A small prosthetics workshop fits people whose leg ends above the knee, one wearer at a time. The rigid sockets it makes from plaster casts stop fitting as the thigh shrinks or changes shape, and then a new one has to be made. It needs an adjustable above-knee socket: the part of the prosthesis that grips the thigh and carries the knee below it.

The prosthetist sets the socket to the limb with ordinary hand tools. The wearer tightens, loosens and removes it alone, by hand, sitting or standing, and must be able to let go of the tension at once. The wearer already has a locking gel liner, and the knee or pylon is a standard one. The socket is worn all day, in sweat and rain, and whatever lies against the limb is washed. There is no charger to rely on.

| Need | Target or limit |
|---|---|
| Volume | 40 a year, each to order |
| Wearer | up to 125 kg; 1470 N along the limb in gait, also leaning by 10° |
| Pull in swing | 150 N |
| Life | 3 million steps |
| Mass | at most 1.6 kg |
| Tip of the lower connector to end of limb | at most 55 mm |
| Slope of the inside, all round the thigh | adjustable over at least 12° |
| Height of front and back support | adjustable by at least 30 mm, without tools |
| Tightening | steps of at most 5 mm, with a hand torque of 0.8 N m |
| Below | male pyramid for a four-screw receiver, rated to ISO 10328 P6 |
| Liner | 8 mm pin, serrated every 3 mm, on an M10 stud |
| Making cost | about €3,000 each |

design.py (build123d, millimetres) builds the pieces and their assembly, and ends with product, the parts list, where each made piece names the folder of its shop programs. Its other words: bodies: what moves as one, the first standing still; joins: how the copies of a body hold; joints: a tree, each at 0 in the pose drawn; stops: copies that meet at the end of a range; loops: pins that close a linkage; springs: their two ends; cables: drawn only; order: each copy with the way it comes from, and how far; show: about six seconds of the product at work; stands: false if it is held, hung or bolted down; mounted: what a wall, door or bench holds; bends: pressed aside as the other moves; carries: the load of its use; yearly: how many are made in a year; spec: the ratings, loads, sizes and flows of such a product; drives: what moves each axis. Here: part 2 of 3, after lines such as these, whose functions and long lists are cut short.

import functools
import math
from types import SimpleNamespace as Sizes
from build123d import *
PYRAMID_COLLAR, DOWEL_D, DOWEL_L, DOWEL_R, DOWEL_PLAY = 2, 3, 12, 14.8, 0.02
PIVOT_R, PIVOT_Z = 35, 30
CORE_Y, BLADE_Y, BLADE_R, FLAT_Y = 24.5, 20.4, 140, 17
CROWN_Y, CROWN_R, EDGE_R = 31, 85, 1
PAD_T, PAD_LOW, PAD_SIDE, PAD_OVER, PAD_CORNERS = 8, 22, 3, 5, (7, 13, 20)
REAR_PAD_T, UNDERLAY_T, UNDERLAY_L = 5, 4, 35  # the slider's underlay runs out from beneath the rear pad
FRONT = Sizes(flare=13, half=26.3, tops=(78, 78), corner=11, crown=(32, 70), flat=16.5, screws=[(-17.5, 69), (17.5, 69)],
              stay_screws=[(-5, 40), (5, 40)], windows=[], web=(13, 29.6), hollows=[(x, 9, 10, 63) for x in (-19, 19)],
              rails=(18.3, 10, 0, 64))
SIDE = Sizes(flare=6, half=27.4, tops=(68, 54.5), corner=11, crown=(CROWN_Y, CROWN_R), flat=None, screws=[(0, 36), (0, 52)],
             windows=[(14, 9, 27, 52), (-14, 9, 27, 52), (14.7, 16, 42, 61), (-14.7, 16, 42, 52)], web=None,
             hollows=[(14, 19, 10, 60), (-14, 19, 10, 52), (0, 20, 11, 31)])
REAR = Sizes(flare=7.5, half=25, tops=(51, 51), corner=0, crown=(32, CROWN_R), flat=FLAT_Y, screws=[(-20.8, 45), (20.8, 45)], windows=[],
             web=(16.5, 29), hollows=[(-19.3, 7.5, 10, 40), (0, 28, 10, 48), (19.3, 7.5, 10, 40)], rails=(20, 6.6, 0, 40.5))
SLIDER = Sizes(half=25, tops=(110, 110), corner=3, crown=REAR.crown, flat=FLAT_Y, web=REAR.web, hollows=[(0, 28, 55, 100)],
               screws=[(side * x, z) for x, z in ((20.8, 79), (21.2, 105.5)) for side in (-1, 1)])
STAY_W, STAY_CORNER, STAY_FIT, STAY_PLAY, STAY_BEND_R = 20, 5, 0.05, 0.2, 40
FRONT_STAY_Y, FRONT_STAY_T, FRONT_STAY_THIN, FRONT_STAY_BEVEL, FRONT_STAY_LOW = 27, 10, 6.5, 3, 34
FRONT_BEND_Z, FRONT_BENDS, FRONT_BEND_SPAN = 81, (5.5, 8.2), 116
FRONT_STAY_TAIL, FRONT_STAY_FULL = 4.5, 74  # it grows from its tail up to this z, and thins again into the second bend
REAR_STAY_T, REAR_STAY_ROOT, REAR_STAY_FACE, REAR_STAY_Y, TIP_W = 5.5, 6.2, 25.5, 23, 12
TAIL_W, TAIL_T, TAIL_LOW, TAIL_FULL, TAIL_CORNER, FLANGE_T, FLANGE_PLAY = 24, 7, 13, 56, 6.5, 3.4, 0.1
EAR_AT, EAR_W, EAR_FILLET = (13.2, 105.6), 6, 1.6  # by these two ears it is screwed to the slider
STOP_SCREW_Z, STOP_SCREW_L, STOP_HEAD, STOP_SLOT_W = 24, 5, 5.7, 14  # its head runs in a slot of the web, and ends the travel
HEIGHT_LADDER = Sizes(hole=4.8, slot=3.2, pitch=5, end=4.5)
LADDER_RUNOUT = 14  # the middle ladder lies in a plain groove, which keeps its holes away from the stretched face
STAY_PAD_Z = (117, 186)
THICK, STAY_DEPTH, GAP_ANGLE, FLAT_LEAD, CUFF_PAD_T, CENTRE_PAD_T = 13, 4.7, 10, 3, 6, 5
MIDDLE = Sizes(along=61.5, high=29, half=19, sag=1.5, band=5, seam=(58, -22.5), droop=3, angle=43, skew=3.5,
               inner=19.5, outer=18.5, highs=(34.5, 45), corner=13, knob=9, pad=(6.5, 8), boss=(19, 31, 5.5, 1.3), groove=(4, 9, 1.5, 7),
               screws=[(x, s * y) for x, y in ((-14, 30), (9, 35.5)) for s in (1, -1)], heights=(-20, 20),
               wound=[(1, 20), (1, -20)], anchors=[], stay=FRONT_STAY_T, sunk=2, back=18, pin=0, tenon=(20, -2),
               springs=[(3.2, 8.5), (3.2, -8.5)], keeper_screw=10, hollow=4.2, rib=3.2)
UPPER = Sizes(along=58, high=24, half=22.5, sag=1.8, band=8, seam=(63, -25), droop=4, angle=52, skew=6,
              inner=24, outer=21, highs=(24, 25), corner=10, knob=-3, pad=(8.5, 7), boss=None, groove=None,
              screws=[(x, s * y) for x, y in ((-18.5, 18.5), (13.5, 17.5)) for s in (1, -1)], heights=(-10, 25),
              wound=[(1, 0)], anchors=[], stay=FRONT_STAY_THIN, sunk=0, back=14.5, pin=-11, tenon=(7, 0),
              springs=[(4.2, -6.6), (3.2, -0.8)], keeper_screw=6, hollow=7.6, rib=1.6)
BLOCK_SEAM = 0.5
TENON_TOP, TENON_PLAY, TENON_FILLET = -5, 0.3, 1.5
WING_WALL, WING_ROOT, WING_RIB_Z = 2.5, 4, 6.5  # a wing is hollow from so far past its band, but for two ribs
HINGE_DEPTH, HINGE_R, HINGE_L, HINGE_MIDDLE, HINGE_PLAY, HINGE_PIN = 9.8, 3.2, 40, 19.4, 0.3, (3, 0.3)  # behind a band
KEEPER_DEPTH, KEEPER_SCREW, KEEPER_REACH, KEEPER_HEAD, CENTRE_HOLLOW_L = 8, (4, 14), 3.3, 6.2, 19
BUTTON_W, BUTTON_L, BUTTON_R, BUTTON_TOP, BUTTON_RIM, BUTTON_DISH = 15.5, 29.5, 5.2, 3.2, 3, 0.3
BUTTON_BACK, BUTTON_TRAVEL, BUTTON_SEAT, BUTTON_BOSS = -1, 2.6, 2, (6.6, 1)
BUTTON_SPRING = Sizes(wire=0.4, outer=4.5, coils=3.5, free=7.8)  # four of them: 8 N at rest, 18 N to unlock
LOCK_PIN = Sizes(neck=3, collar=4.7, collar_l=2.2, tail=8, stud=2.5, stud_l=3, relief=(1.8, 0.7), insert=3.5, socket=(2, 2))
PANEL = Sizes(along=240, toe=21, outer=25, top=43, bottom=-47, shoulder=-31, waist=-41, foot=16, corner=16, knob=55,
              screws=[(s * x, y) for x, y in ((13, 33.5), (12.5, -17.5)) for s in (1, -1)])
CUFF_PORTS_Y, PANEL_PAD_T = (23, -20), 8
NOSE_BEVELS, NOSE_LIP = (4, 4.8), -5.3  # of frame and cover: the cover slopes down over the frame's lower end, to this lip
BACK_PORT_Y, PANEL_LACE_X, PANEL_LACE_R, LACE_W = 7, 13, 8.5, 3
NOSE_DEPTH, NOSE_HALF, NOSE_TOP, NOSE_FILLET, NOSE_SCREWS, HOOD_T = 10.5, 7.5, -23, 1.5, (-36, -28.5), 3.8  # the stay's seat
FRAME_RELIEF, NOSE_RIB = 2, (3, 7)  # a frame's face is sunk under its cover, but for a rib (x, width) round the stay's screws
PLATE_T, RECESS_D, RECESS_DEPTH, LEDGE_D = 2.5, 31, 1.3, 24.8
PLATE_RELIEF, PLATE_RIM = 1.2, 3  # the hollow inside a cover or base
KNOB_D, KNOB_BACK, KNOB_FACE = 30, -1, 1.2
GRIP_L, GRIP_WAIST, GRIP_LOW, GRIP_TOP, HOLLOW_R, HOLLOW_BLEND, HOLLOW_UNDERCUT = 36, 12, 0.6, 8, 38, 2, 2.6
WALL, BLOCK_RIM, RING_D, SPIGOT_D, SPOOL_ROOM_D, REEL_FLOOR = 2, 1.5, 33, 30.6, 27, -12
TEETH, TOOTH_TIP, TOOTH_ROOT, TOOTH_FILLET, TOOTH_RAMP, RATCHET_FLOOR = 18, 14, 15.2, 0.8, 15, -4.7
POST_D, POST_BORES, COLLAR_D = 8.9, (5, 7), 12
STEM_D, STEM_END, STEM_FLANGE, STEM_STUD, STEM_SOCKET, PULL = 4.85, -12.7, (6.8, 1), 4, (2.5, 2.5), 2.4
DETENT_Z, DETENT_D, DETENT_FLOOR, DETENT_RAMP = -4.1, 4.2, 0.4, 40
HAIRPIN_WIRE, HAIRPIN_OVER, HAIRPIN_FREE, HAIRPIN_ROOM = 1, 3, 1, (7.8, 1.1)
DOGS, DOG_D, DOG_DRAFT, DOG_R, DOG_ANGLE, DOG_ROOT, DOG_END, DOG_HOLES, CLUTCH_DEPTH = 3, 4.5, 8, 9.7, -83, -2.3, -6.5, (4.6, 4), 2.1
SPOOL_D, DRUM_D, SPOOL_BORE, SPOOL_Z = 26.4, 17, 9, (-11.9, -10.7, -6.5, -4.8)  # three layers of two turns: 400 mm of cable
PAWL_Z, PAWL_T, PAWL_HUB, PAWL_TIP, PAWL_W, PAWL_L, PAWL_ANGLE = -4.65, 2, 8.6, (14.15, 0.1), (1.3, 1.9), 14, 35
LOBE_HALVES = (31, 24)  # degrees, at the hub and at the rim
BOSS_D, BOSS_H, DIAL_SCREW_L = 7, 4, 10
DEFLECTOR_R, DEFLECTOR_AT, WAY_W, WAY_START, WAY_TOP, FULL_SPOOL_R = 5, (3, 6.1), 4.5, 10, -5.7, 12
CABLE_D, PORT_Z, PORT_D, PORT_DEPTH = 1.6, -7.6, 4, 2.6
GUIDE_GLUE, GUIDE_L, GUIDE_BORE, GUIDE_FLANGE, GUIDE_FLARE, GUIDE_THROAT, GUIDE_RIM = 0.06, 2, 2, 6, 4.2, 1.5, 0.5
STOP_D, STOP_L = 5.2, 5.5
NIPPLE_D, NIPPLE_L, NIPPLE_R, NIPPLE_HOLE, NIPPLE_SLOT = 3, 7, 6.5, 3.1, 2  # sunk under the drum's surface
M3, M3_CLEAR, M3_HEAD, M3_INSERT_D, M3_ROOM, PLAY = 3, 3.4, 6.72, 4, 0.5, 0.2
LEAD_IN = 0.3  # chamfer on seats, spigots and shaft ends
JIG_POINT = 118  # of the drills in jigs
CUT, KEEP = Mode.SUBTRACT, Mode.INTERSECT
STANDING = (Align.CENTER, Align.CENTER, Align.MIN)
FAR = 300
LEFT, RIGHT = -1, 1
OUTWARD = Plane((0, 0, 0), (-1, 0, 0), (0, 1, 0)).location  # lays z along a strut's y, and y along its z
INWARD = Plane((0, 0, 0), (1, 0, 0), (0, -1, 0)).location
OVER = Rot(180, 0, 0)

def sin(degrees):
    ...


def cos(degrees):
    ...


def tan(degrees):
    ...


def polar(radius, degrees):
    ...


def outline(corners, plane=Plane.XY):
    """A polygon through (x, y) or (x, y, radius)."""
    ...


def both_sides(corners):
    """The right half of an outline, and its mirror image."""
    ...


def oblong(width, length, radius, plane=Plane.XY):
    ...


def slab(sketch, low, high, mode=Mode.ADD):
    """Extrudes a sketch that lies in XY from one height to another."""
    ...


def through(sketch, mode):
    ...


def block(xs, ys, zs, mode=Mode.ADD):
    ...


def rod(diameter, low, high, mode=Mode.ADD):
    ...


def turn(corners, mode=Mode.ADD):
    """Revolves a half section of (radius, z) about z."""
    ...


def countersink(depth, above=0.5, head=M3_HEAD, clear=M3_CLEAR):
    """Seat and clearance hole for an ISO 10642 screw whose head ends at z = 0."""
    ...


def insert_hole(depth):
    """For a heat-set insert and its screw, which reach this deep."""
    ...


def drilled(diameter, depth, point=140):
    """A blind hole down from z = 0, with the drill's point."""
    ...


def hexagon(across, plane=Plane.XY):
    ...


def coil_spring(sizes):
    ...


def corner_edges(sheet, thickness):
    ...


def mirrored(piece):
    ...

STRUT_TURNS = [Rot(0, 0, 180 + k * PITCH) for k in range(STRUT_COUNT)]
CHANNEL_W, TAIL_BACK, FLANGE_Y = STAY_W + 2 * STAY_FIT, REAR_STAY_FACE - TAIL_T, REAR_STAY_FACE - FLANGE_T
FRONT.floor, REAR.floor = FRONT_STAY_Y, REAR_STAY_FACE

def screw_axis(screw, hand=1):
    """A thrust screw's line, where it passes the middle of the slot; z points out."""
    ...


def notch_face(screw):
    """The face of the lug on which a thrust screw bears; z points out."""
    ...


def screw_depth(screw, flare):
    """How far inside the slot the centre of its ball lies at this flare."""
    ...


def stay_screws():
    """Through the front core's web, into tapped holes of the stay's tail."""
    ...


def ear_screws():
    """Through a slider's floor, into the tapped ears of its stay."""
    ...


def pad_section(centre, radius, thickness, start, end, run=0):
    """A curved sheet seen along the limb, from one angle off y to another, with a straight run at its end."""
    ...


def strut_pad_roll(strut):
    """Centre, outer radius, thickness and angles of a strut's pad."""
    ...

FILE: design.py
def strut_pad(strut, corner):
    mean, rise = sum(strut.tops) / 2 + PAD_OVER, (strut.tops[0] - strut.tops[1]) / 2 / strut.half * BLADE_R
    with BuildPart() as pad:
        slab(pad_section(*strut_pad_roll(strut)), PAD_LOW, FAR)
        through(outline([(-BLADE_R, 0), (BLADE_R, 0), (BLADE_R, mean + rise), (-BLADE_R, mean - rise)], Plane.XZ), KEEP)
        fillet(corner_edges(pad, PAD_T).sort_by(Axis.Z)[:2], PAD_CORNERS[0])
        fillet(corner_edges(pad, PAD_T).sort_by(Axis.Z)[-2:], corner)
    return pad.part


def flat_pad(strut, thickness):
    half = strut.half + PAD_SIDE
    with BuildPart() as pad:
        slab(outline(both_sides([(half, PAD_LOW, PAD_CORNERS[0]), (half, strut.tops[0] + PAD_OVER, PAD_CORNERS[1])])), -thickness, 0)
    return pad.part


def make_front_pad():
    return flat_pad(FRONT, PAD_T)


@functools.cache
def make_left_pad():
    return strut_pad(SIDE, PAD_CORNERS[1])


def make_right_pad():
    return mirrored(make_left_pad())


def make_rear_pad():
    """It stays on the rear core, and covers the gap that the slider leaves."""
    return flat_pad(SLIDER, REAR_PAD_T)


def make_underlay_pad():
    with BuildPart() as pad:
        slab(oblong(2 * (SLIDER.half + PAD_SIDE), UNDERLAY_L, 3), -UNDERLAY_T, 0)
    return pad.part


# ---------------------------------------------------------------- stays
# A lean comes back with each step, so they are sized for fatigue, at their holes too, under a wearer of the pyramid's class


FIRST_BEND = Pos(0, FRONT_STAY_Y, FRONT_BEND_Z) * Rot(-FRONT_BENDS[0], 0, 0)  # on the outer face
SECOND_BEND = FIRST_BEND * Pos(0, 0, FRONT_BEND_SPAN) * Rot(-FRONT_BENDS[1], 0, 0)
MIDDLE.on_stay = FIRST_BEND * Pos(0, 0, MIDDLE.along)
UPPER.on_stay = SECOND_BEND * Pos(0, 0, UPPER.along)
PANEL.on_stay, NOSE_FACE = Pos(0, REAR_STAY_Y, PANEL.along), REAR_STAY_FACE - REAR_STAY_Y
FRONT_STAY_END = UPPER.pin + UPPER.heights[1] + HEIGHT_LADDER.end


def ladder(cuff):
    """A slot with a row of holes: a pin's collar locks in a hole, and its neck passes along the slot."""
    low, high = (cuff.pin + height for height in cuff.heights)
    with BuildSketch() as sketch:
        with Locations((0, (low + high) / 2)):
            Rectangle(HEIGHT_LADDER.slot, high - low)
        with Locations(*[(0, z) for z in range(low, high + 1, HEIGHT_LADDER.pitch)]):
            Circle(HEIGHT_LADDER.hole / 2)
    return sketch.sketch


def ladder_groove():
    """Its floor, as (y, z) from the middle cuff's place."""
    (low, high), back, end = MIDDLE.heights, -FRONT_STAY_T, HEIGHT_LADDER.hole / 2
    return [(back, low - end - LADDER_RUNOUT), (back + MIDDLE.sunk, low - end), (back + MIDDLE.sunk, high + end),
            (back, high + end + LADDER_RUNOUT)]


def front_stay_faces():
    """Its outer face, and the one toward the limb, from the tail to the tip as (y, z, radius)."""
    def behind(place, depth=0, radius=0, bend=0):
        at = (place * Pos(0, -depth, -depth * tan(bend / 2))).position
        return at.Y, at.Z, radius

    tail, tip = Pos(0, FRONT_STAY_Y, FRONT_STAY_LOW), UPPER.on_stay * Pos(0, 0, FRONT_STAY_END)
    (first, second), thick, thin, radius = FRONT_BENDS, FRONT_STAY_T, FRONT_STAY_THIN, STAY_BEND_R
    full, waning = Pos(0, FRONT_STAY_Y, FRONT_STAY_FULL), SECOND_BEND * Pos(0, 0, (thin * cos(second) - thick) / sin(second))
    return ([behind(tail), behind(FIRST_BEND, 0, radius), behind(SECOND_BEND, 0, radius), behind(tip)],
            [behind(tail, FRONT_STAY_TAIL), behind(full, thick, radius), behind(FIRST_BEND, thick, radius, first),
             behind(waning, thin, radius), behind(tip, thin)])


def front_stay_side():
    outer, inner = front_stay_faces()
    return outline(outer + inner[::-1], Plane.YZ)


def front_stay_tip():
    """Seen from the upper cuff."""
    return UPPER.on_stay * OUTWARD * outline(both_sides([(STAY_W / 2, -FAR), (STAY_W / 2, FRONT_STAY_END, STAY_CORNER)]))


def make_front_stay():
    inner = Polyline([(0, y, z) for y, z, _ in front_stay_faces()[1]])
    with BuildPart() as strip:
        extrude(front_stay_side(), STAY_W / 2, both=True)
        for side in (LEFT, RIGHT):
            rims = strip.faces().filter_by(Plane.YZ).sort_by(Axis.X)[min(-side, 0)].edges()
            chamfer([edge for edge in rims if inner.distance_to(Vector(0, *tuple(edge @ 0.5)[1:])) < 1], FRONT_STAY_BEVEL)
        through(front_stay_tip(), KEEP)
        for cuff in (MIDDLE, UPPER):
            extrude(cuff.on_stay * OUTWARD * ladder(cuff), -2 * FRONT_STAY_T, mode=CUT)
        extrude(MIDDLE.on_stay * outline(ladder_groove(), Plane.YZ), HEIGHT_LADDER.hole / 2 + STAY_PLAY, both=True, mode=CUT)
        with Locations(*stay_screws()):
            rod(M3, -2 * FRONT_STAY_T, 0, CUT)
    return strip.part


def rear_stay_outline():
    """Seen from the limb, as (x, z)."""
    nose, (x, z), round_end = PANEL.along + PANEL.bottom, EAR_AT, EAR_W / 2 - 0.5
    ear = [(TAIL_W / 2, z - EAR_W / 2, EAR_FILLET), (x + EAR_W / 2, z - EAR_W / 2, round_end), (x + EAR_W / 2, z + EAR_W / 2, round_end),
           (STAY_W / 2, z + EAR_W / 2, EAR_FILLET)]
    return outline(both_sides([(TAIL_W / 2, TAIL_LOW, TAIL_CORNER), *ear, (STAY_W / 2, nose - 7, 5), (TIP_W / 2, nose - 1, 5),
                               (TIP_W / 2, PANEL.along + NOSE_TOP - 2, 3)]))


def rear_stay_back():
    """Its face toward the limb, as (y, z): it thins toward the tail's end, and above the slider."""
    root, thin, (low, high) = REAR_STAY_FACE - REAR_STAY_ROOT, REAR_STAY_FACE - REAR_STAY_T, STAY_PAD_Z
    return [(FLANGE_Y, TAIL_LOW), (TAIL_BACK, TAIL_FULL), (TAIL_BACK, SLIDER.tops[0]), (root, low), (thin, high), (thin, PANEL.along)]


def make_rear_stay():
    face = Pos(0, REAR_STAY_FACE) * OUTWARD
    with BuildPart() as strip:
        extrude(outline([*rear_stay_back(), (REAR_STAY_FACE, PANEL.along), (REAR_STAY_FACE, TAIL_LOW)], Plane.YZ), STAY_W / 2, both=True)
        block((-TAIL_W, TAIL_W), (FLANGE_Y, REAR_STAY_FACE), (TAIL_LOW, PANEL.along))
        through(face * rear_stay_outline(), KEEP)
        with Locations(*ear_screws(), Pos(0, FLAT_Y, STOP_SCREW_Z) * INWARD):
            rod(M3, -CROWN_Y, 0, CUT)
        with Locations(*[face * Pos(0, PANEL.along + z) for z in NOSE_SCREWS]):
            rod(M3_CLEAR, -TAIL_T, 0, CUT)
    return strip.part


def stay_pad_place():
    """On the taper of a rear stay."""
    (low, high), back = STAY_PAD_Z, REAR_STAY_FACE - (REAR_STAY_ROOT + REAR_STAY_T) / 2
    return Pos(0, back, (low + high) / 2) * Rot(math.degrees(math.atan2(REAR_STAY_T - REAR_STAY_ROOT, high - low)), 0, 0) * OUTWARD


def make_stay_pad():
    with BuildPart() as pad:
        slab(oblong(STAY_W, STAY_PAD_Z[1] - STAY_PAD_Z[0], 4), -CUFF_PAD_T, 0)
    return pad.part


# ---------------------------------------------------------------- dials


HOUSING_BACK, HOUSING_FACE = PLATE_T - THICK, -PLATE_T
DOG_PLACES = [polar(DOG_R, DOG_ANGLE + k * 360 / DOGS) for k in range(DOGS)]
CLUTCH_HOLES = [polar(DOG_R, DOG_ANGLE + k * 180 / DOGS) for k in range(2 * DOGS)]
NIPPLE_ANGLES = [DOG_ANGLE + 90 / DOGS + k * 180 for k in range(2)]
NIPPLE_HOLES = [polar(NIPPLE_R, angle) for angle in NIPPLE_ANGLES]
HOLLOWS = [(side * (GRIP_WAIST / 2 + HOLLOW_R), 0) for side in (LEFT, RIGHT)]
PAWL_TOP = PAWL_Z + PAWL_T
SLOT_FLOOR = SPOOL_Z[0] + (NIPPLE_L - NIPPLE_SLOT) / 2
STEM_STOP = STEM_END + STEM_FLANGE[1] + PULL


def grip():
    """The waisted bar across a knob."""
    with BuildSketch() as bar:
        Circle(GRIP_L / 2)
        with Locations(*HOLLOWS):
            Circle(HOLLOW_R, mode=CUT)
        fillet(bar.vertices(), 1)
    return bar.sketch


def finger_hollow():
    """It undercuts the bar, so that finger and thumb hook under a lip to pull the knob."""
    inner, lip = HOLLOW_R - 1, GRIP_TOP - 1
    with BuildPart() as ring:
        turn([(inner, KNOB_FACE), (HOLLOW_R + HOLLOW_UNDERCUT, KNOB_FACE, HOLLOW_BLEND), (HOLLOW_R - 0.2, lip), (inner, lip)])
    return ring.part


def make_knob():
    boss = LEDGE_D / 2 - 0.3
    with BuildPart() as knob:
        slab(grip(), GRIP_LOW, GRIP_TOP)
        fillet(knob.faces().sort_by(Axis.Z)[-1].edges(), 0.6)
        turn([(0, PAWL_TOP), (COLLAR_D / 2, PAWL_TOP), (COLLAR_D / 2, DOG_ROOT), (boss, DOG_ROOT), (boss, KNOB_BACK),
              (KNOB_D / 2, KNOB_BACK), (KNOB_D / 2, KNOB_FACE, 0.5), (0, KNOB_FACE)])
        with Locations(*HOLLOWS):
            add(finger_hollow(), mode=CUT)
        with Locations(*[Pos(x, y, DOG_ROOT) * OVER for x, y in DOG_PLACES]):
            Cone(DOG_D / 2, DOG_D / 2 - (DOG_ROOT - DOG_END) * tan(DOG_DRAFT), DOG_ROOT - DOG_END, align=STANDING)
        chamfer(knob.edges().filter_by(GeomType.CIRCLE).group_by(Axis.Z)[0], LEAD_IN)
        with Locations(Pos(0, 0, PAWL_TOP) * OVER):
            insert_hole(STEM_STUD)
    return knob.part

def stem_profile():
    """From the M3 stud in the knob, past the two grooves, to the flange that stops the pull, as (radius, z)."""
    radius, floor, (flange, thick), tip = STEM_D / 2, DETENT_D / 2, STEM_FLANGE, PAWL_TOP + STEM_STUD
    brim, relief = DETENT_FLOOR / 2 + (radius - floor) / tan(DETENT_RAMP), 0.4
    grooves = [corner for z in (DETENT_Z, DETENT_Z - PULL)
               for corner in ((radius, z + brim), (floor, z + DETENT_FLOOR / 2), (floor, z - DETENT_FLOOR / 2), (radius, z - brim))]
    return [(M3 / 2 - relief, tip), (M3 / 2, tip - relief), (M3 / 2, PAWL_TOP + 3 * relief), (M3 / 2 - relief, PAWL_TOP + 2 * relief),
            (M3 / 2 - relief, PAWL_TOP), (radius - relief, PAWL_TOP), (radius, PAWL_TOP - relief), *grooves,
            (radius, STEM_END + thick), (flange / 2, STEM_END + thick), (flange / 2, STEM_END)]


def make_knob_stem():
    profile, (across, deep) = stem_profile(), STEM_SOCKET
    with BuildPart() as stem:
        turn([(0, profile[0][1]), *profile, (0, STEM_END)])
        slab(hexagon(across), STEM_END, STEM_END + deep, CUT)
        with Locations(Pos(0, 0, STEM_END) * OVER):
            drilled(across + 0.05, deep + 1)
    return stem.part


HAIRPIN_R = (DETENT_D + HAIRPIN_WIRE) / 2
HAIRPIN_PLACE = Pos(0, 0, DETENT_Z) * Rot(0, 0, DOG_ANGLE)


def make_hairpin():
    """Its bend lies round one dog, and its legs straddle the stem."""
    with BuildPart() as wire:
        with BuildLine() as path:
            leg = Line((-HAIRPIN_OVER, -HAIRPIN_R), (DOG_R, -HAIRPIN_R))
            bend = JernArc(leg @ 1, leg % 1, HAIRPIN_R, 180)
            Line(bend @ 1, (-HAIRPIN_OVER, HAIRPIN_R))
        with BuildSketch(Plane(leg @ 0, z_dir=leg % 0)):
            Circle(HAIRPIN_WIRE / 2)
        sweep(path=path.wire())
    return wire.part


def hairpin_room():
    """It widens toward the legs' ends, which the stem spreads."""
    near, bend, ends = -HAIRPIN_OVER - 1, HAIRPIN_R + HAIRPIN_WIRE / 2 + 0.1, HAIRPIN_ROOM[0] / 2
    return Rot(0, 0, DOG_ANGLE) * outline([(near, -ends, 1.1), (DOG_R + bend, -bend, bend - 0.1), (DOG_R + bend, bend, bend - 0.1),
                                           (near, ends, 1.1)])


def make_spool():
    low, floor, roof, high = SPOOL_Z
    bore, drum, rim = SPOOL_BORE / 2, DRUM_D / 2, SPOOL_D / 2
    with BuildPart() as spool:
        turn([(bore, low + LEAD_IN), (bore + LEAD_IN, low), (rim, low), (rim, floor), (drum, floor), (drum, roof), (rim, roof), (rim, high),
              (bore, high)])
        with Locations(*[(x, y, high) for x, y in CLUTCH_HOLES]):
            drilled(DOG_HOLES[1], CLUTCH_DEPTH)
        with Locations(*NIPPLE_HOLES):
            rod(NIPPLE_HOLE, low, high, CUT)
        with Locations(*[Rot(0, 0, angle) for angle in NIPPLE_ANGLES]):  # the cable passes here as its nipple goes in
            block((NIPPLE_R, SPOOL_D), (-NIPPLE_SLOT / 2, NIPPLE_SLOT / 2), (SLOT_FLOOR, high), CUT)
    return spool.part


def pawl_outline():
    """Three springy pawls that trail when the dial is turned clockwise, and bite when the cable pulls back.

    They taper toward their tips, and together bear 6.8 N m end-on, or half of that after a day's creep."""
    (root, rim), (tip, base) = LOBE_HALVES, PAWL_W
    with BuildSketch() as disc:
        with PolarLocations(0, DOGS):
            Polygon(polar(PAWL_HUB - 1, DOG_ANGLE + root), polar(TOOTH_TIP, DOG_ANGLE + rim), polar(2 * TOOTH_TIP, DOG_ANGLE),
                    polar(TOOTH_TIP, DOG_ANGLE - rim), polar(PAWL_HUB - 1, DOG_ANGLE - root), align=None)
        Circle(TOOTH_TIP - 0.3, mode=KEEP)
        Circle(PAWL_HUB)
        with PolarLocations(0, DOGS):
            with Locations(Pos(*PAWL_TIP) * Rot(0, 0, -90 - PAWL_ANGLE)):
                Circle(tip / 2)
                Polygon((0, -tip / 2), (PAWL_L, -base / 2), (PAWL_L, base / 2), (0, tip / 2), align=None)
        Circle(POST_BORES[0] / 2, mode=CUT)
        with Locations(*DOG_PLACES):
            Circle(DOG_HOLES[0] / 2, mode=CUT)
    return disc.sketch


def make_pawl_disc():
    with BuildPart() as disc:
        slab(pawl_outline(), PAWL_Z, PAWL_TOP)
        slab(hairpin_room(), PAWL_Z, PAWL_Z + HAIRPIN_ROOM[1], CUT)
    return disc.part


def ratchet(phase):
    tooth = outline([(TOOTH_TIP - 1, TOOTH_FILLET), (TOOTH_ROOT, TOOTH_FILLET, TOOTH_FILLET), polar(TOOTH_TIP, -TOOTH_RAMP),
                     polar(TOOTH_TIP - 1, -TOOTH_RAMP)])
    with BuildSketch() as ring:
        Circle(TOOTH_TIP)
        with PolarLocations(0, TEETH, phase):
            add(tooth)
    return ring.sketch


def block_corners(cuff):
    return [(-cuff.inner, -cuff.highs[0]), (cuff.outer, -cuff.highs[1], cuff.corner), (cuff.outer, cuff.highs[1], cuff.corner),
            (-cuff.inner, cuff.highs[0])]


def panel_corners():
    return both_sides([(PANEL.foot, PANEL.bottom, 1.5), (PANEL.foot, PANEL.waist, 8), (PANEL.outer, PANEL.shoulder, 14),
                       (PANEL.outer, PANEL.top, PANEL.corner)])


def is_panel(sizes):
    return hasattr(sizes, "toe")


def panel_frame(side):
    """The upper cuff's cable and the other panel's end here, and the middle cuff's lace passes through. Ports are (edge, y)."""
    return Sizes(**vars(PANEL), side=side, wound=[(-side, side * BACK_PORT_Y)],
                 anchors=[(side, CUFF_PORTS_Y[0]), (-side, -side * BACK_PORT_Y)], lace=(side, CUFF_PORTS_Y[1]))


LEFT_FRAME, RIGHT_FRAME = panel_frame(LEFT), panel_frame(RIGHT)


def edge_of(sizes):
    return outline(panel_corners() if is_panel(sizes) else block_corners(sizes))


def port(sizes, edge, y):
    """Where a cable passes the housing's edge; z points out."""
    return Pos(edge * sizes.outer, y, PORT_Z) * Rot(0, edge * 90, 0)


def port_places(sizes):
    return sizes.wound + sizes.anchors + ([sizes.lace] if is_panel(sizes) else [])


def ports(sizes):
    return [port(sizes, *at) for at in port_places(sizes)]


def cable_run(sizes, edge, y, coil=None):
    """Inside its port a cable turns round a deflector, left (1) or right (-1), and runs straight on to a coil that winds clockwise.

    Without a coil's radius, this is the run that turns furthest, from the empty spool to the full one."""
    hand, radius = 1 if -edge * y < DRUM_D / 2 else -1, DEFLECTOR_R + CABLE_D / 2
    coil = coil or (FULL_SPOOL_R if hand > 0 else (DRUM_D + CABLE_D) / 2)
    centre = Vector(edge * (sizes.outer - DEFLECTOR_AT[0]), y - hand * edge * DEFLECTOR_AT[1])
    slant = math.degrees(math.asin((coil + hand * radius) / centre.length))
    return Sizes(hand=hand, centre=centre, radius=radius, start=90 + 90 * edge, length=centre.length * cos(slant),
                 heading=math.degrees(math.atan2(-centre.Y, -centre.X)) + slant)


def round_deflector(run, radius, heading):
    return run.centre + Vector(polar(radius, heading - run.hand * 90))


def cable_way(sizes, edge, y):
    """The channel from a port to the spool."""
    run, middle = cable_run(sizes, edge, y), DEFLECTOR_R + WAY_W / 2
    start, end = round_deflector(run, middle, run.start + run.hand * WAY_START), round_deflector(run, middle, run.heading)
    with BuildSketch() as channel:
        with BuildLine() as path:
            RadiusArc(start, end, -run.hand * middle)
            PolarLine(end, run.length - 4, run.heading)
        SlotArc(path.wire(), WAY_W)
    return channel.sketch


def lace_way(frame):
    """The channel in which the middle cuff's lace turns from its port down the stay."""
    side, y = frame.lace
    with BuildSketch() as channel:
        with BuildLine() as path:
            bend = JernArc((side * (PANEL_LACE_X + PANEL_LACE_R), y), (-side, 0), PANEL_LACE_R, side * 90)
            Line(bend @ 1, (side * PANEL_LACE_X, PANEL.bottom - LACE_W))
        SlotArc(path.wire(), LACE_W)
    return channel.sketch


def windows(sizes):
    """The rooms inside a housing, between its rim, ring and bosses."""
    with BuildSketch() as rooms:
        add(offset(edge_of(sizes), -WALL if is_panel(sizes) else -BLOCK_RIM, mode=Mode.PRIVATE))
        Circle(RING_D / 2, mode=CUT)
        with Locations(*sizes.screws):
            Circle(BOSS_D / 2 + 1.2, mode=CUT)
        for centre in (cable_run(sizes, *at).centre for at in sizes.wound):
            with Locations(centre):
                Circle(DEFLECTOR_R + 0.5, mode=CUT)
            with Locations((centre.X, centre.Y / 2)):
                Rectangle(2 * DEFLECTOR_R, abs(centre.Y), mode=CUT)
        if is_panel(sizes):
            Rectangle(FAR, WALL, mode=CUT)
            lace, top = PANEL_LACE_X + LACE_W / 2 + BLOCK_RIM, PANEL.screws[-1][1] + WALL
            add(outline([(-sizes.side * (NOSE_HALF + WALL), top), (sizes.side * FAR, top), (sizes.side * FAR, sizes.lace[1] - LACE_W),
                         (sizes.side * lace, sizes.lace[1] - LACE_W, PANEL_LACE_R - LACE_W), (sizes.side * lace, -FAR),
                         (-sizes.side * (NOSE_HALF + WALL), -FAR)][::-sizes.side]), mode=CUT)
        elif sizes is UPPER:
            with Locations((FAR / 2 + sizes.screws[-1][0] - WALL, 0)):
                Rectangle(FAR, FAR, mode=CUT)
        else:
            Rectangle(FAR, RING_D / 2, mode=CUT)
    return milled(rooms.sketch)


def frame_relief(frame):
    """The sunk parts of a panel frame's face, between its rim, ring, bosses and rib."""
    x, width = NOSE_RIB
    with BuildSketch() as rooms:
        add(offset(edge_of(frame), -WALL, mode=Mode.PRIVATE))
        Circle(RING_D / 2, mode=CUT)
        with Locations(*frame.screws):
            Circle(BOSS_D / 2 + BLOCK_RIM, mode=CUT)
        with Locations((-frame.side * x, -FAR / 2)):
            Rectangle(width, FAR, mode=CUT)
        with Locations((0, FAR / 2 - WALL / 2), (0, PANEL.bottom + NOSE_BEVELS[0] + 1 - FAR / 2)):
            Rectangle(FAR, FAR, mode=CUT)
    return milled(rooms.sketch)


def milled(rooms):
    """As a cutter of 4 mm leaves them."""
    cores = [offset(room, -2.05, mode=Mode.PRIVATE).faces() for room in rooms.faces() if room.area > 60]
    return Sketch([offset(core, 2.05, mode=Mode.PRIVATE).faces()[0] for found in cores for core in found])


def mortises(cuff):
    """In a block's back, between its rim and its ring; they open toward the wing."""
    inner, end = cuff.tenon
    with BuildSketch() as rooms:
        add(offset(edge_of(cuff), -BLOCK_RIM, mode=Mode.PRIVATE))
        with Locations((-cuff.inner - BLOCK_RIM, 0)):
            Rectangle(3 * WING_WALL, 2 * (cuff.highs[0] - BLOCK_RIM - TENON_PLAY))
        with Locations((FAR / 2 + end, 0)):
            Rectangle(FAR, FAR, mode=CUT)
        Rectangle(FAR, 2 * inner, mode=CUT)
        Circle(RING_D / 2, mode=CUT)
    return milled(rooms.sketch)


def plate_relief(sizes):
    """The hollow of a cover or base, clear of its rim, the reel and the screws."""
    with BuildSketch() as rooms:
        add(offset(edge_of(sizes), -PLATE_RIM, mode=Mode.PRIVATE))
        Circle(RING_D / 2 + 1, mode=CUT)
        with Locations(*sizes.screws):
            Circle(BOSS_D / 2 + 2, mode=CUT)
        if is_panel(sizes):
            with Locations((0, sizes.screws[-1][1] - FAR / 2)):
                Rectangle(FAR, FAR, mode=CUT)
    return Sketch([room for room in rooms.faces() if room.area > 60])


def panel_on_stay(side):
    """Each panel is toed toward its side of the thigh."""
    return Rot(0, 0, side * PANEL.toe) * Pos(0, NOSE_DEPTH) * OUTWARD


def nose_screws():
    """From the limb's side of the stay, into the panel's frame."""
    return [Pos(0, NOSE_FACE - REAR_STAY_T, z) * INWARD for z in NOSE_SCREWS]


def nose_outline():
    return outline(both_sides([(NOSE_HALF, PANEL.bottom - NOSE_HALF), (NOSE_HALF, NOSE_TOP, NOSE_FILLET + 0.1)]))


def nose_wedge(top, size):
    """What a bevel takes off a panel's lower end, as (y, z)."""
    return outline([(PANEL.bottom - 1, top - size - 1), (PANEL.bottom + size + 1, top + 1), (PANEL.bottom - 1, top + 1)], Plane.YZ)


def stay_seat(side):
    """A slanted pocket in the back of a frame, in which the stay's tip is screwed to the metal."""
    with BuildPart() as seat:
        slab(nose_outline(), -2 * THICK, 0)
        with Locations(panel_on_stay(side).inverse()):
            block((-FAR, FAR), (NOSE_FACE, FAR), (-FAR, FAR), CUT)
        fillet(seat.faces().filter_by(lambda face: face.normal_at().Z > 0.5)[0].edges(), NOSE_FILLET)
    return seat.part


def reel_housing(sizes):
    with BuildPart() as housing:
        slab(edge_of(sizes), HOUSING_BACK, HOUSING_FACE)
        if is_panel(sizes):
            slab(frame_relief(sizes), HOUSING_FACE - FRAME_RELIEF, 0, CUT)
        slab(windows(sizes), HOUSING_BACK, HOUSING_FACE, CUT)
        turn([(0, -THICK), (SPIGOT_D / 2 - LEAD_IN, -THICK), (SPIGOT_D / 2, LEAD_IN - THICK), (SPIGOT_D / 2, HOUSING_BACK),
              (0, HOUSING_BACK)])
        slab(ratchet(sizes.knob), RATCHET_FLOOR, 0, CUT)
        rod(SPOOL_ROOM_D, REEL_FLOOR, 0, CUT)
        turn([(0, REEL_FLOOR), (POST_D / 2, REEL_FLOOR), (POST_D / 2, PAWL_Z - LEAD_IN), (POST_D / 2 - LEAD_IN, PAWL_Z), (0, PAWL_Z)])
        for bore, top in zip(POST_BORES, (0, STEM_STOP)):  # the step stops the knob's pull
            rod(bore, -THICK, top, CUT)
        for at in sizes.wound:
            slab(cable_way(sizes, *at), -THICK, WAY_TOP, CUT)
        with Locations(*sizes.screws):
            rod(M3_CLEAR, -THICK, 0, CUT)
            rod(BOSS_D + 2 * PLAY, HOUSING_FACE - BOSS_H - PLAY, 0, CUT)
        with Locations(*ports(sizes)):
            drilled(PORT_D, PORT_DEPTH, JIG_POINT)
        if is_panel(sizes):
            slab(lace_way(sizes), -THICK, WAY_TOP, CUT)
            add(stay_seat(sizes.side), mode=CUT)
            through(nose_wedge(HOUSING_FACE, NOSE_BEVELS[0]), CUT)
            with Locations(*[panel_on_stay(sizes.side).inverse() * place for place in nose_screws()]):
                rod(M3, -2 * THICK, 0, CUT)
        else:
            slab(mortises(sizes), HOUSING_BACK, TENON_TOP, CUT)
    return housing.part


def make_middle_block():
    return reel_housing(MIDDLE)


def make_upper_block():
    return reel_housing(UPPER)


def make_left_panel_frame():
    return reel_housing(LEFT_FRAME)


def make_right_panel_frame():
    return reel_housing(RIGHT_FRAME)


def dial_cover(sizes):
    with BuildPart() as cover:
        slab(edge_of(sizes), HOUSING_FACE, 0)
        fillet(cover.faces().sort_by(Axis.Z)[-1].edges(), EDGE_R if is_panel(sizes) else 0.7)
        rod(RECESS_D, -RECESS_DEPTH, 0, CUT)
        rod(LEDGE_D, HOUSING_FACE, 0, CUT)  # its ledge keeps the pawl disc in
        slab(plate_relief(sizes), HOUSING_FACE, HOUSING_FACE + PLATE_RELIEF, CUT)
        with Locations(*sizes.screws):
            rod(BOSS_D, HOUSING_FACE - BOSS_H, HOUSING_FACE)
        chamfer(cover.edges().group_by(Axis.Z)[0], LEAD_IN)
        with Locations(*dial_inserts(sizes)):
            insert_hole(4)
    return cover.part


def dial_screws(sizes):
    return [Pos(x, y, -THICK) * OVER for x, y in sizes.screws]


def dial_inserts(sizes):
    return [Pos(x, y, HOUSING_FACE - BOSS_H) * OVER for x, y in sizes.screws]


def dial_base(sizes):
    with BuildPart() as base:
        slab(edge_of(sizes), -THICK, HOUSING_BACK)
        rod(SPIGOT_D + 2 * PLAY, -THICK, 0, CUT)
        with Locations(*dial_screws(sizes)):
            countersink(PLATE_T)
    return base.part


def make_middle_block_cover():
    return dial_cover(MIDDLE)


def make_upper_block_cover():
    return dial_cover(UPPER)


def cable_guide(sweep):
    """Its trumpet begins inside the spigot."""
    bore, seat = GUIDE_BORE / 2, (PORT_D - GUIDE_GLUE) / 2
    lip = (bore + GUIDE_FLARE * (1 - cos(sweep)), GUIDE_FLARE * sin(sweep) - GUIDE_THROAT)
    with BuildPart() as guide:
        with BuildSketch(Plane.XZ) as section:
            with BuildLine():
                flare = RadiusArc((bore, -GUIDE_THROAT), lip, GUIDE_FLARE)
                rim = JernArc(flare @ 1, flare % 1, GUIDE_RIM, sweep - 180)
                Polyline(rim @ 1, (GUIDE_FLANGE / 2, 0), (seat, 0), (seat, -GUIDE_L), (bore + LEAD_IN, -GUIDE_L), flare @ 0)
            make_face()
        revolve(section.sketch, Axis.Z)
    return guide.part


def make_cable_stop():
    with BuildPart() as stop:
        rod(STOP_D, -STOP_L, 0)
        rod(CABLE_D, -STOP_L, 0, CUT)
    return stop.part


def make_cable_nipple():
    with BuildPart() as nipple:
        rod(NIPPLE_D, 0, NIPPLE_L)
        with Locations(Pos(0, 0, NIPPLE_L / 2) * Rot(90, 0, 0)):
            rod(CABLE_D, -NIPPLE_D, NIPPLE_D, CUT)
    return nipple.part


# ---------------------------------------------------------------- rear panels


def hood_outline(grow=0):
    half = NOSE_HALF + WALL + grow
    return outline(both_sides([(half, PANEL.bottom - 4 * grow), (half, NOSE_TOP + WALL + grow, 4)]))


def make_panel_base():
    """A hood covers the stay's tip and its screws."""
    with BuildPart() as base:
        add(dial_base(PANEL))
        slab(plate_relief(PANEL), HOUSING_BACK - PLATE_RELIEF, HOUSING_BACK, CUT)
        slab(hood_outline(), -THICK - HOOD_T, -THICK)
        fillet(base.faces().sort_by(Axis.Z)[0].edges(), EDGE_R)
        slab(nose_outline(), EDGE_R - THICK - HOOD_T, 0, CUT)
    return base.part


def make_panel_cover():
    with BuildPart() as cover:
        slab(edge_of(PANEL), NOSE_LIP, HOUSING_FACE)
        through(nose_wedge(HOUSING_FACE, NOSE_BEVELS[0] - PLAY), KEEP)
        add(dial_cover(PANEL))
        through(nose_wedge(0, NOSE_BEVELS[1]), CUT)
    return cover.part


def make_panel_pad():
    with BuildPart() as pad:
        slab(offset(edge_of(PANEL), 1.5, mode=Mode.PRIVATE), -THICK - PANEL_PAD_T, -THICK)
        through(hood_outline(0.5), CUT)
    return pad.part


# ---------------------------------------------------------------- cuffs


def hinge_place(cuff, side):
    """The middle of a flex band at the cuff's face: x across the gap toward the wing, z outward."""
    across, out = Vector(side * cos(GAP_ANGLE), -sin(GAP_ANGLE)), Vector(side * sin(GAP_ANGLE), cos(GAP_ANGLE))
    return Plane(Vector(side * cuff.half, -cuff.sag) + across * cuff.band / 2, across, out).location


def block_place(cuff, side):
    """The dial at the face of its block: x toward the block's end."""
    along, out = Vector(side * cos(cuff.angle), -sin(cuff.angle)), Vector(side * sin(cuff.angle), cos(cuff.angle))
    along = along * cos(cuff.skew) - Vector(0, 0, sin(cuff.skew))
    return Plane(Vector(side * cuff.seam[0], cuff.seam[1], -cuff.droop) + along * cuff.inner, along, out).location


def spot(place, x=0, y=0, z=0):
    return (place * Pos(x, y, z)).position


def keeper_holes(cuff):
    return [(-cuff.band / 2 - KEEPER_SCREW[0], y) for y in (-KEEPER_SCREW[1], KEEPER_SCREW[1])]


def keeper_inserts(cuff):
    return [Pos(x, y, -KEEPER_DEPTH) * OVER for x, y in keeper_holes(cuff)]


def keeper_screws(cuff):
    return [Pos(x, y, KEEPER_REACH - KEEPER_DEPTH - cuff.keeper_screw) * OVER for x, y in keeper_holes(cuff)]


HINGE_AXIS = Pos(0, 0, -HINGE_DEPTH) * Rot(-90, 0, 0)  # z runs along the pin
OUTER_KNUCKLES = [(-HINGE_L / 2, -HINGE_MIDDLE / 2 - HINGE_PLAY), (HINGE_MIDDLE / 2 + HINGE_PLAY, HINGE_L / 2)]


def knuckle(reach, top, ends, bore):
    """One eye of the hinge behind a band, with its leaf."""
    with BuildPart() as eye:
        block((0, reach), ends, (-THICK, top))
        with Locations(HINGE_AXIS):
            rod(2 * HINGE_R, *ends)
            rod(bore, *ends, CUT)
    return eye.part


def cut_hinge_room():
    with Locations(HINGE_AXIS):
        rod(2 * (HINGE_R + HINGE_PLAY), -HINGE_L / 2 - HINGE_PLAY, HINGE_L / 2 + HINGE_PLAY, CUT)


def keeper_room(cuff, play, mode):
    """The strip behind the stay, with a flange toward each hinge."""
    reach = cuff.band / 2 + cuff.half - STAY_W / 2
    with BuildPart() as room:
        block((-STAY_W / 2 - play, STAY_W / 2 + play), (-2 * THICK, FRONT_STAY_BEVEL - STAY_DEPTH - cuff.stay), (-FAR, FAR))
        with Locations(*[hinge_place(cuff, side) for side in (LEFT, RIGHT)]):
            block((0, -reach), (-HINGE_L / 2 - play, HINGE_L / 2 + play), (-2 * THICK, -KEEPER_DEPTH))
    add(room.part, mode=mode)


def centre_back(cuff):
    """The corner of the centre's face toward the limb."""
    return spot(hinge_place(cuff, RIGHT), -cuff.band / 2, 0, -THICK)


def button_springs(cuff):
    return [(side * x, y) for side in (LEFT, RIGHT) for x, y in cuff.springs]


BUTTON_FLOOR, PIN_SHOULDER = BUTTON_BACK - BUTTON_TRAVEL, BUTTON_BACK - BUTTON_BOSS[1]
BUTTON_SPRING.fitted = BUTTON_SEAT - BUTTON_FLOOR


def centre_section(cuff):
    back = centre_back(cuff)
    with BuildSketch() as section:
        with BuildLine():
            face = ThreePointArc((-cuff.half, -cuff.sag), (0, 0), (cuff.half, -cuff.sag))
            rear = ThreePointArc((-back.X, back.Y), (0, -THICK), (back.X, back.Y))
            Line(face @ 0, rear @ 0)
            Line(face @ 1, rear @ 1)
        make_face()
    return section.sketch


def keeper_half(cuff):
    """Half the width of its flat back."""
    return cuff.half - (cuff.back - cuff.sag) * tan(GAP_ANGLE)


def cuff_centre(cuff):
    with BuildPart() as centre:
        extrude(centre_section(cuff), cuff.high, both=True)
        fillet(centre.edges().filter_by(GeomType.CIRCLE).sort_by(Axis.Y)[-2:], 1.5 * EDGE_R)
        block((-STAY_W / 2 - STAY_PLAY, STAY_W / 2 + STAY_PLAY), (-2 * THICK, STAY_PLAY - STAY_DEPTH), (-FAR, FAR), CUT)
        keeper_room(cuff, PLAY, CUT)
        extrude(Pos(0, BUTTON_FLOOR) * OUTWARD * oblong(BUTTON_W + 0.5, BUTTON_L + 0.5, BUTTON_R + 0.25), THICK, mode=CUT)
        with Locations(OUTWARD * Pos(0, cuff.pin)):
            rod(BUTTON_BOSS[0] + 0.4, -THICK, 0, CUT)
        with Locations(*[hinge_place(cuff, side) for side in (LEFT, RIGHT)]):
            cut_hinge_room()
            with Locations((-cuff.band / 2 - WALL - cuff.hollow / 2, 0, -WALL)):
                Box(cuff.hollow, CENTRE_HOLLOW_L, THICK, align=(Align.CENTER, Align.CENTER, Align.MAX), mode=CUT)
            with Locations(*keeper_inserts(cuff)):
                insert_hole(4)
    return centre.part


def keeper(cuff):
    """Closes the stay's channel from behind, guides the lock pin's tail, and carries the cables' pull from wing to wing"""
    half, back = STAY_W / 2 + STAY_PLAY, -STAY_DEPTH - cuff.stay - STAY_PLAY
    with BuildPart() as plate:
        extrude(outline(both_sides([(keeper_half(cuff), -cuff.back), (cuff.half, -cuff.sag)])), cuff.high, both=True)
        keeper_room(cuff, 0, KEEP)
        through(outline(both_sides([(half - FRONT_STAY_BEVEL - 0.1, back), (half, back + FRONT_STAY_BEVEL + 0.1), (half, 0)])), CUT)
        with Locations(OUTWARD * Pos(0, cuff.pin)):
            rod(LOCK_PIN.tail + 0.3, -2 * THICK, 0, CUT)
        with Locations(*[hinge_place(cuff, side) for side in (LEFT, RIGHT)]):
            cut_hinge_room()
            for ends in OUTER_KNUCKLES:
                add(knuckle(-cuff.band / 2 - 2, -KEEPER_DEPTH, ends, HINGE_PIN[0]))
            with Locations(*keeper_screws(cuff)):
                rod(M3_CLEAR, -THICK, 0, CUT)
                rod(KEEPER_HEAD, 0, THICK, CUT)
    return plate.part


def make_middle_keeper():
    return keeper(MIDDLE)


def make_upper_keeper():
    return keeper(UPPER)


def make_middle_centre():
    return cuff_centre(MIDDLE)


def make_upper_centre():
    return cuff_centre(UPPER)


def wing_arc(cuff, depth):
    """Centre, radius and starting angle of a right wing's curve at this depth; it runs into the flat of the block."""
    along, out = Vector(cos(cuff.angle), -sin(cuff.angle)), Vector(sin(cuff.angle), cos(cuff.angle))
    start = spot(hinge_place(cuff, RIGHT), cuff.band / 2, 0, -depth)
    end = Vector(cuff.seam) - along * FLAT_LEAD - out * depth
    radius = (start - end).length ** 2 / (2 * (end - start).dot(out))
    centre = end - out * radius
    return centre, radius, math.degrees(math.atan2(start.X - centre.X, start.Y - centre.Y))


def wing_face(cuff, depth, angle):
    centre, radius, _ = wing_arc(cuff, depth)
    return centre + Vector(sin(angle), cos(angle)) * radius


def wedge(near, far, out):
    """All that lies between an upper and a lower edge, each through two points, seen along out."""
    plane = Plane(near[0], (out.Y, -out.X, 0), out)
    flat = [[plane.to_local_coords(point) for point in pair] for pair in zip(near, far)]
    return outline([(p.X, p.Y) for (a, b), steps in zip(flat, ((-0.4, 1.4), (1.4, -0.4))) for p in (a + (b - a) * step for step in steps)],
                   plane)


def wing_edges(cuff, raised=0, lowered=0):
    """What lies between a wing's upper and lower edges, with the lower one raised and the upper one lowered."""
    hinge, dial = hinge_place(cuff, RIGHT), block_place(cuff, RIGHT)
    root = [spot(hinge, cuff.band / 2, y) for y in (cuff.high - raised, lowered - cuff.high)]
    seam = [spot(dial, -cuff.inner, y) for y in (cuff.highs[0] - raised, lowered - cuff.highs[0])]
    return wedge(root, seam, Vector(sin(cuff.angle), cos(cuff.angle)))


def wing_groove(cuff):
    """A shallow channel along the lower edge."""
    front, back, deep, margin = cuff.groove
    angles = (wing_arc(cuff, front)[2] + margin, (wing_arc(cuff, 0)[2] + cuff.angle) / 2, cuff.angle - 1)
    with BuildPart() as groove:
        with BuildSketch():
            with BuildLine() as path:
                ThreePointArc(*[wing_face(cuff, (front + back) / 2, angle) for angle in angles])
            SlotArc(path.wire(), back - front)
        extrude(amount=-2 * cuff.high)
        through(wing_edges(cuff, deep), CUT)
    return groove.part


def wing_hollow(cuff):
    """It is open toward the limb, and leaves an even skin and two ribs, which take the pull of the hinge's knuckle."""
    centre, radius, start = wing_arc(cuff, 0)
    start += math.degrees(WING_ROOT / radius)
    with BuildPart() as hollow:
        extrude(pad_section((centre.X, centre.Y), radius - WALL, THICK, start, cuff.angle, 2 * FLAT_LEAD), 2 * cuff.high, both=True)
        through(wing_edges(cuff, WALL + (cuff.groove[2] if cuff.groove else 0), WALL), KEEP)
        with Locations(block_place(cuff, RIGHT)):
            block((-cuff.inner - BLOCK_SEAM - WING_WALL, FAR), (-FAR, FAR), (-2 * THICK, THICK), CUT)
        with Locations((0, 0, -WING_RIB_Z), (0, 0, WING_RIB_Z)):
            Box(FAR, FAR, cuff.rib, mode=CUT)
        fillet(corner_edges(hollow, THICK).sort_by(Axis.X)[:6], WALL)
    return hollow.part


def tenon(cuff):
    """The arms fill the block's mortises, and dip to a fillet at their root."""
    seam, root, dip = -cuff.inner - BLOCK_SEAM, -cuff.inner - WING_WALL, TENON_TOP - 2 * TENON_PLAY
    seat = HOUSING_FACE - BOSS_H - PLAY
    side = [(root, -THICK), (FAR, -THICK), (FAR, TENON_TOP), (seam + 3, TENON_TOP), (seam + 2, dip), (seam, dip, TENON_FILLET),
            (seam, HOUSING_FACE), (root, HOUSING_FACE)]
    with BuildPart() as arms:
        for room in mortises(cuff).faces():
            slab(offset(room, -TENON_PLAY, mode=Mode.PRIVATE), HOUSING_BACK, 0)
        through(outline(side, Plane.XZ), KEEP)
        with Locations(*cuff.screws):
            rod(M3_CLEAR, -THICK, 0, CUT)
            rod(BOSS_D + 2 * PLAY, seat, 0, CUT)
        for x, y in cuff.screws:  # the seats open outward, where no wall would be left
            block((x - BOSS_D / 2 + 1, x + BOSS_D / 2 - 1), (y, 2 * y), (seat, 0), CUT)
    return arms.part


def wing(cuff):
    hinge, dial = hinge_place(cuff, RIGHT), block_place(cuff, RIGHT)
    run = Vector(cos(cuff.angle), -sin(cuff.angle)) * 3 * FLAT_LEAD
    middle = (wing_arc(cuff, 0)[2] + cuff.angle) / 2
    with BuildPart() as segment:
        with BuildSketch():
            with BuildLine():
                arcs = [ThreePointArc(*[wing_face(cuff, depth, angle) for angle in (wing_arc(cuff, depth)[2], middle, cuff.angle)])
                        for depth in (0, THICK)]
                Line(arcs[0] @ 0, arcs[1] @ 0)
                Polyline(arcs[0] @ 1, arcs[0] @ 1 + run, arcs[1] @ 1 + run, arcs[1] @ 1)
            make_face()
        extrude(amount=2 * cuff.high, both=True)
        through(wing_edges(cuff), KEEP)
        with Locations(dial):
            block((-cuff.inner - BLOCK_SEAM, FAR), (-FAR, FAR), (-2 * THICK, THICK), CUT)
        face = wing_face(cuff, 0, middle)
        rims = segment.edges().filter_by(GeomType.ELLIPSE).sort_by_distance(face + Vector(sin(middle), cos(middle)) * FAR)[:2]
        fillet(rims, EDGE_R)
        with Locations(dial):
            add(dial_base(cuff))
            add(tenon(cuff))
            block((-cuff.inner - 2 * BLOCK_SEAM, -cuff.inner), (0.5 - cuff.highs[0], cuff.highs[0] - 0.5), (-THICK, HOUSING_BACK))
        centre = Plane(face - Vector(0, 0, cuff.droop / 2), (cos(middle), -sin(middle), 0), (sin(middle), cos(middle), 0))
        if cuff.boss:
            width, length, corner, height = cuff.boss
            extrude(oblong(width, length, corner, centre.offset(-WING_WALL)), WING_WALL + height)
            fillet(segment.faces().filter_by(GeomType.PLANE).sort_by_distance(centre.offset(height).origin)[0].edges(), EDGE_R)
        if cuff.groove:
            add(wing_groove(cuff), mode=CUT)
        add(wing_hollow(cuff), mode=CUT)
        with Locations(hinge):
            cut_hinge_room()
            add(knuckle(cuff.band / 2 + 2, HINGE_R - HINGE_DEPTH, (-HINGE_MIDDLE / 2, HINGE_MIDDLE / 2), HINGE_PIN[0] + HINGE_PLAY))
    return segment.part


@functools.cache
def make_middle_right_wing():
    return wing(MIDDLE)


def make_middle_left_wing():
    return mirrored(make_middle_right_wing())


@functools.cache
def make_upper_right_wing():
    return wing(UPPER)


def make_upper_left_wing():
    return mirrored(make_upper_right_wing())


def band_outline(cuff):
    end, seat, roof = cuff.high - 0.3, HINGE_L / 2 + 0.3, HINGE_R + 2 * HINGE_PLAY - HINGE_DEPTH
    return outline(both_sides([(seat, roof), (seat, -THICK), (end, -THICK), (end, -0.3, EDGE_R)]))


def flex_band(cuff):
    """Sponge that fills the gap of a flex line, squeezed by up to a third when the wing opens; cut flat, it stands on edge."""
    with BuildPart() as band:
        slab(band_outline(cuff), -cuff.band / 2, cuff.band / 2)
    return band.part


def make_middle_band():
    return flex_band(MIDDLE)


def make_upper_band():
    return flex_band(UPPER)


def make_hinge_pin():
    """A slotted spring pin: tight in the keeper's eyes, free in the wing's."""
    diameter, wall = HINGE_PIN
    with BuildPart() as pin:
        rod(diameter, -HINGE_L / 2, HINGE_L / 2)
        chamfer(pin.edges().filter_by(GeomType.CIRCLE), 2 * wall, wall / 2)
        rod(diameter - 2 * wall, -HINGE_L, HINGE_L, CUT)
        block((0, -diameter), (-wall / 2, wall / 2), (-HINGE_L, HINGE_L), CUT)
    return pin.part

def button(cuff):
    with BuildPart() as cap:
        slab(oblong(BUTTON_W, BUTTON_L, BUTTON_R), BUTTON_BACK, BUTTON_TOP)
        fillet(cap.faces().sort_by(Axis.Z)[-1].edges(), 1.8)
        extrude(oblong(BUTTON_W - 2 * BUTTON_RIM, BUTTON_L - 2 * BUTTON_RIM, BUTTON_R - BUTTON_RIM, Plane.XY.offset(BUTTON_TOP)),
                -BUTTON_DISH, taper=60, mode=CUT)
        with Locations(*button_springs(cuff)):
            rod(BUTTON_SPRING.outer + 0.5, BUTTON_BACK, BUTTON_SEAT, CUT)
        with Locations((0, cuff.pin)):
            rod(BUTTON_BOSS[0], PIN_SHOULDER, BUTTON_BACK)
            rod(LOCK_PIN.insert, PIN_SHOULDER, PIN_SHOULDER + LOCK_PIN.stud_l + M3_ROOM, CUT)
    return cap.part


def make_button():
    return button(MIDDLE)


def make_upper_button():
    return button(UPPER)


def make_button_spring():
    return coil_spring(BUTTON_SPRING)


def lock_pin_profile(cuff):
    """From the stud in the button to the tail behind the stay, as (radius, z)."""
    pin, back, tip = LOCK_PIN, -STAY_DEPTH - cuff.stay, PIN_SHOULDER + LOCK_PIN.stud_l
    (waist, relief), collar = pin.relief, back + cuff.sunk + pin.collar_l
    slope = (pin.stud - waist) / 2
    return [(waist / 2, tip), (pin.stud / 2, tip - slope), (pin.stud / 2, PIN_SHOULDER + relief + slope),
            (waist / 2, PIN_SHOULDER + relief), (waist / 2, PIN_SHOULDER), (pin.neck / 2, PIN_SHOULDER), (pin.neck / 2, collar),
            (pin.collar / 2 - PLAY, collar), (pin.collar / 2, collar - PLAY), (pin.collar / 2, back), (pin.tail / 2, back),
            (pin.tail / 2, -cuff.back)]


def lock_pin(cuff):
    profile, (across, deep) = lock_pin_profile(cuff), LOCK_PIN.socket
    with BuildPart() as pin:
        turn([(0, profile[0][1]), *profile, (0, -cuff.back)])
        slab(hexagon(across), -cuff.back, deep - cuff.back, CUT)
        with Locations(Pos(0, 0, -cuff.back) * OVER):
            drilled(across + 0.05, deep + 1)
    return pin.part


def make_lock_pin():
    return lock_pin(MIDDLE)


def make_upper_lock_pin():
    return lock_pin(UPPER)


def centre_pad(cuff):
    """It lies flat on the keeper's back; the lock pin's tail goes into its hole."""
    (above, below), half = cuff.pad, keeper_half(cuff) + cuff.band / 2 - 1
    with BuildPart() as pad:
        slab(Pos(0, (above - below) / 2) * oblong(2 * half, 2 * cuff.high + above + below, 2), -CENTRE_PAD_T, 0)
        with Locations((0, cuff.pin)):
            rod(LOCK_PIN.tail + 1, -CENTRE_PAD_T, 0, CUT)
    return pad.part


def make_middle_centre_pad():
    return centre_pad(MIDDLE)


def make_upper_centre_pad():
    return centre_pad(UPPER)


def wing_pad_roll(cuff):
    centre, radius, start = wing_arc(cuff, THICK)
    start -= math.degrees((cuff.band / 2 - 0.5) / radius)
    return (centre.X, centre.Y), radius, CUFF_PAD_T, start, cuff.angle, FLAT_LEAD + cuff.inner + cuff.outer - 4


def wing_pad(cuff):
    hinge, dial = hinge_place(cuff, RIGHT), block_place(cuff, RIGHT)
    upright = -1  # y of a right wing's hinge and block points down the limb
    root = [spot(hinge, 0, upright * s * (cuff.high + over), -THICK) for s, over in zip((1, -1), cuff.pad)]
    tip = [spot(dial, cuff.outer, upright * s * (cuff.highs[1] + over - 2), -THICK) for s, over in zip((1, -1), cuff.pad)]
    with BuildPart() as pad:
        extrude(pad_section(*wing_pad_roll(cuff)), 3 * cuff.high, both=True)
        through(wedge(root, tip, Vector(sin(cuff.angle - 15), cos(cuff.angle - 15))), KEEP)
        fillet(corner_edges(pad, CUFF_PAD_T).sort_by(Axis.X)[-2:], cuff.corner + 3)
    return pad.part


@functools.cache
def make_middle_right_pad():
    return wing_pad(MIDDLE)


def make_middle_left_pad():
    return mirrored(make_middle_right_pad())


@functools.cache
def make_upper_right_pad():
    return wing_pad(UPPER)


def make_upper_left_pad():
    return mirrored(make_upper_right_pad())


# ---------------------------------------------------------------- standard parts


def countersunk_screw(size, length):
    """ISO 10642; the head's top is the origin."""
    head, socket = 1.12 * size, 2
    with BuildPart() as screw:
        turn([(0, 0), (head, 0), (size / 2, size / 2 - head), (size / 2, size / 10 - length), (size * 0.4, -length), (0, -length)])
        slab(hexagon(socket), -0.44 * size, 0, CUT)
    return screw.part


def button_screw(length):
    """ISO 7380, M3"""
    with BuildPart() as screw:
        turn([(0, -length), (1.15, -length), (M3 / 2, 0.35 - length), (M3 / 2, 0), (2.85, 0), (2.85, 0.3), (2.2, 1.2), (1.3, 1.65),
              (0, 1.65)])
        slab(hexagon(2), 0.6, 1.65, CUT)
    return screw.part


def make_dowel():
    """ISO 8734"""
    with BuildPart() as pin:
        rod(DOWEL_D, 0, DOWEL_L)
        chamfer(pin.edges().filter_by(GeomType.CIRCLE), LEAD_IN)
    return pin.part


def threaded_insert(length, outer=M3_INSERT_D, thread=M3):
    with BuildPart() as insert:
        rod(outer, -length, 0)
        rod(thread, -length, 0, CUT)
    return insert.part


# ---------------------------------------------------------------- places


# The right rear strut is the mirror image of the left one, with its own slider and panel
STRUTS = dict(zip(("front", "left", "left rear", "right rear", "right"), (FRONT, SIDE, REAR, REAR, SIDE)))
pivots = {name: spin * Pos(0, PIVOT_R, PIVOT_Z) for name, spin in zip(STRUTS, STRUT_TURNS)}
struts = {name: pivots[name] * Rot(-sizes.flare, 0, 0) for name, sizes in STRUTS.items()}
SIDES = {"left": LEFT, "right": RIGHT}
CUFFS = {"middle": MIDDLE, "upper": UPPER}
rears = {hand: struts[f"{hand} rear"] for hand in SIDES}
cuffs = {name: struts["front"] * cuff.on_stay * Pos(0, STAY_DEPTH) for name, cuff in CUFFS.items()}
WINGS = {f"{name} {hand}": (name, cuff, side) for name, cuff in CUFFS.items() for hand, side in SIDES.items()}
hinges = {key: cuffs[name] * hinge_place(cuff, side) for key, (name, cuff, side) in WINGS.items()}
panels = {hand: rears[hand] * PANEL.on_stay * panel_on_stay(side) for hand, side in SIDES.items()}
DIALS = {**{key: cuff for key, (_, cuff, _) in WINGS.items()}, "rear left": LEFT_FRAME, "rear right": RIGHT_FRAME}
dials = {**{key: cuffs[name] * block_place(cuff, side) for key, (name, cuff, side) in WINGS.items()},
         **{f"rear {hand}": panels[hand] for hand in SIDES}}
rotors = {key: dials[key] * Rot(0, 0, sizes.knob) for key, sizes in DIALS.items()}
buttons = {name: place * OUTWARD for name, place in cuffs.items()}


def screw_turn(screw, strut, flare):
    """Degrees by which a thrust screw is turned out to bring a strut to this flare."""
    return round((screw_depth(screw, strut.flare) - screw_depth(screw, flare)) / screw.pitch * 360, 1)


def ball_on_face(screw, flare, hand=1):
    """Where its ball then lies on the lug's face."""
    return (notch_face(screw).inverse() * Rot(-flare, 0, 0) * screw_axis(screw, hand) * Pos(0, 0, -screw_depth(screw, flare))).position


EDGES = ("outer", "inner")
LOCKS = [f"{hand} {edge}" for hand in SIDES for edge in EDGES]

EDGE_ON = Plane.YZ.location
FITTED = {}


def fit(piece, body, *places):
    """Notes where copies of a piece go and what they move with, and returns their names."""
    known = FITTED.setdefault(piece, [])
    known += [(body, place) for place in places]
    return [f"{piece}-{k + 1}" for k in range(len(known) - len(places), len(known))]


def copies_of(piece, shape):
    return [place * shape for _, place in FITTED[piece]]


def point(place, x=0, y=0, z=0):
    return [round(value, 3) for value in spot(place, x, y, z)]


def way(place, x=0, y=0, z=1):
    return [round(value, 5) for value in (spot(place, x, y, z) - place.position).normalized()]


# ---------------------------------------------------------------- how it goes together


joins, joints, stops, loops, bends, springs, order = [], [], [], [], [], [], []


def put(copies, place=None, x=0, y=0, z=1, travel=25):
    return {"put": copies, "from": way(place, x, y, z), "travel": travel} if place else {"put": copies}


def put_each(copies, places, travel=15):
    return [put([copy], place, travel=travel) for copy, place in zip(copies, places)]


def group(name, *steps):
    order.append({"group": name, "steps": list(steps)})
    return [f"@{name}"]


def join(copies, host, how):
    joins.extend([copy, host[0], how] for copy in copies)


def melt_in(piece, body, host, places):
    inserts = fit(piece, body, *places)
    join(inserts, host, "press")  # knurled inserts, set with heat
    return put_each(inserts, places, 8)


def line_with(pad, host):
    join(pad, host, "glue")  # on self-adhesive hook and loop tape: it peels off for washing and to reach the screws
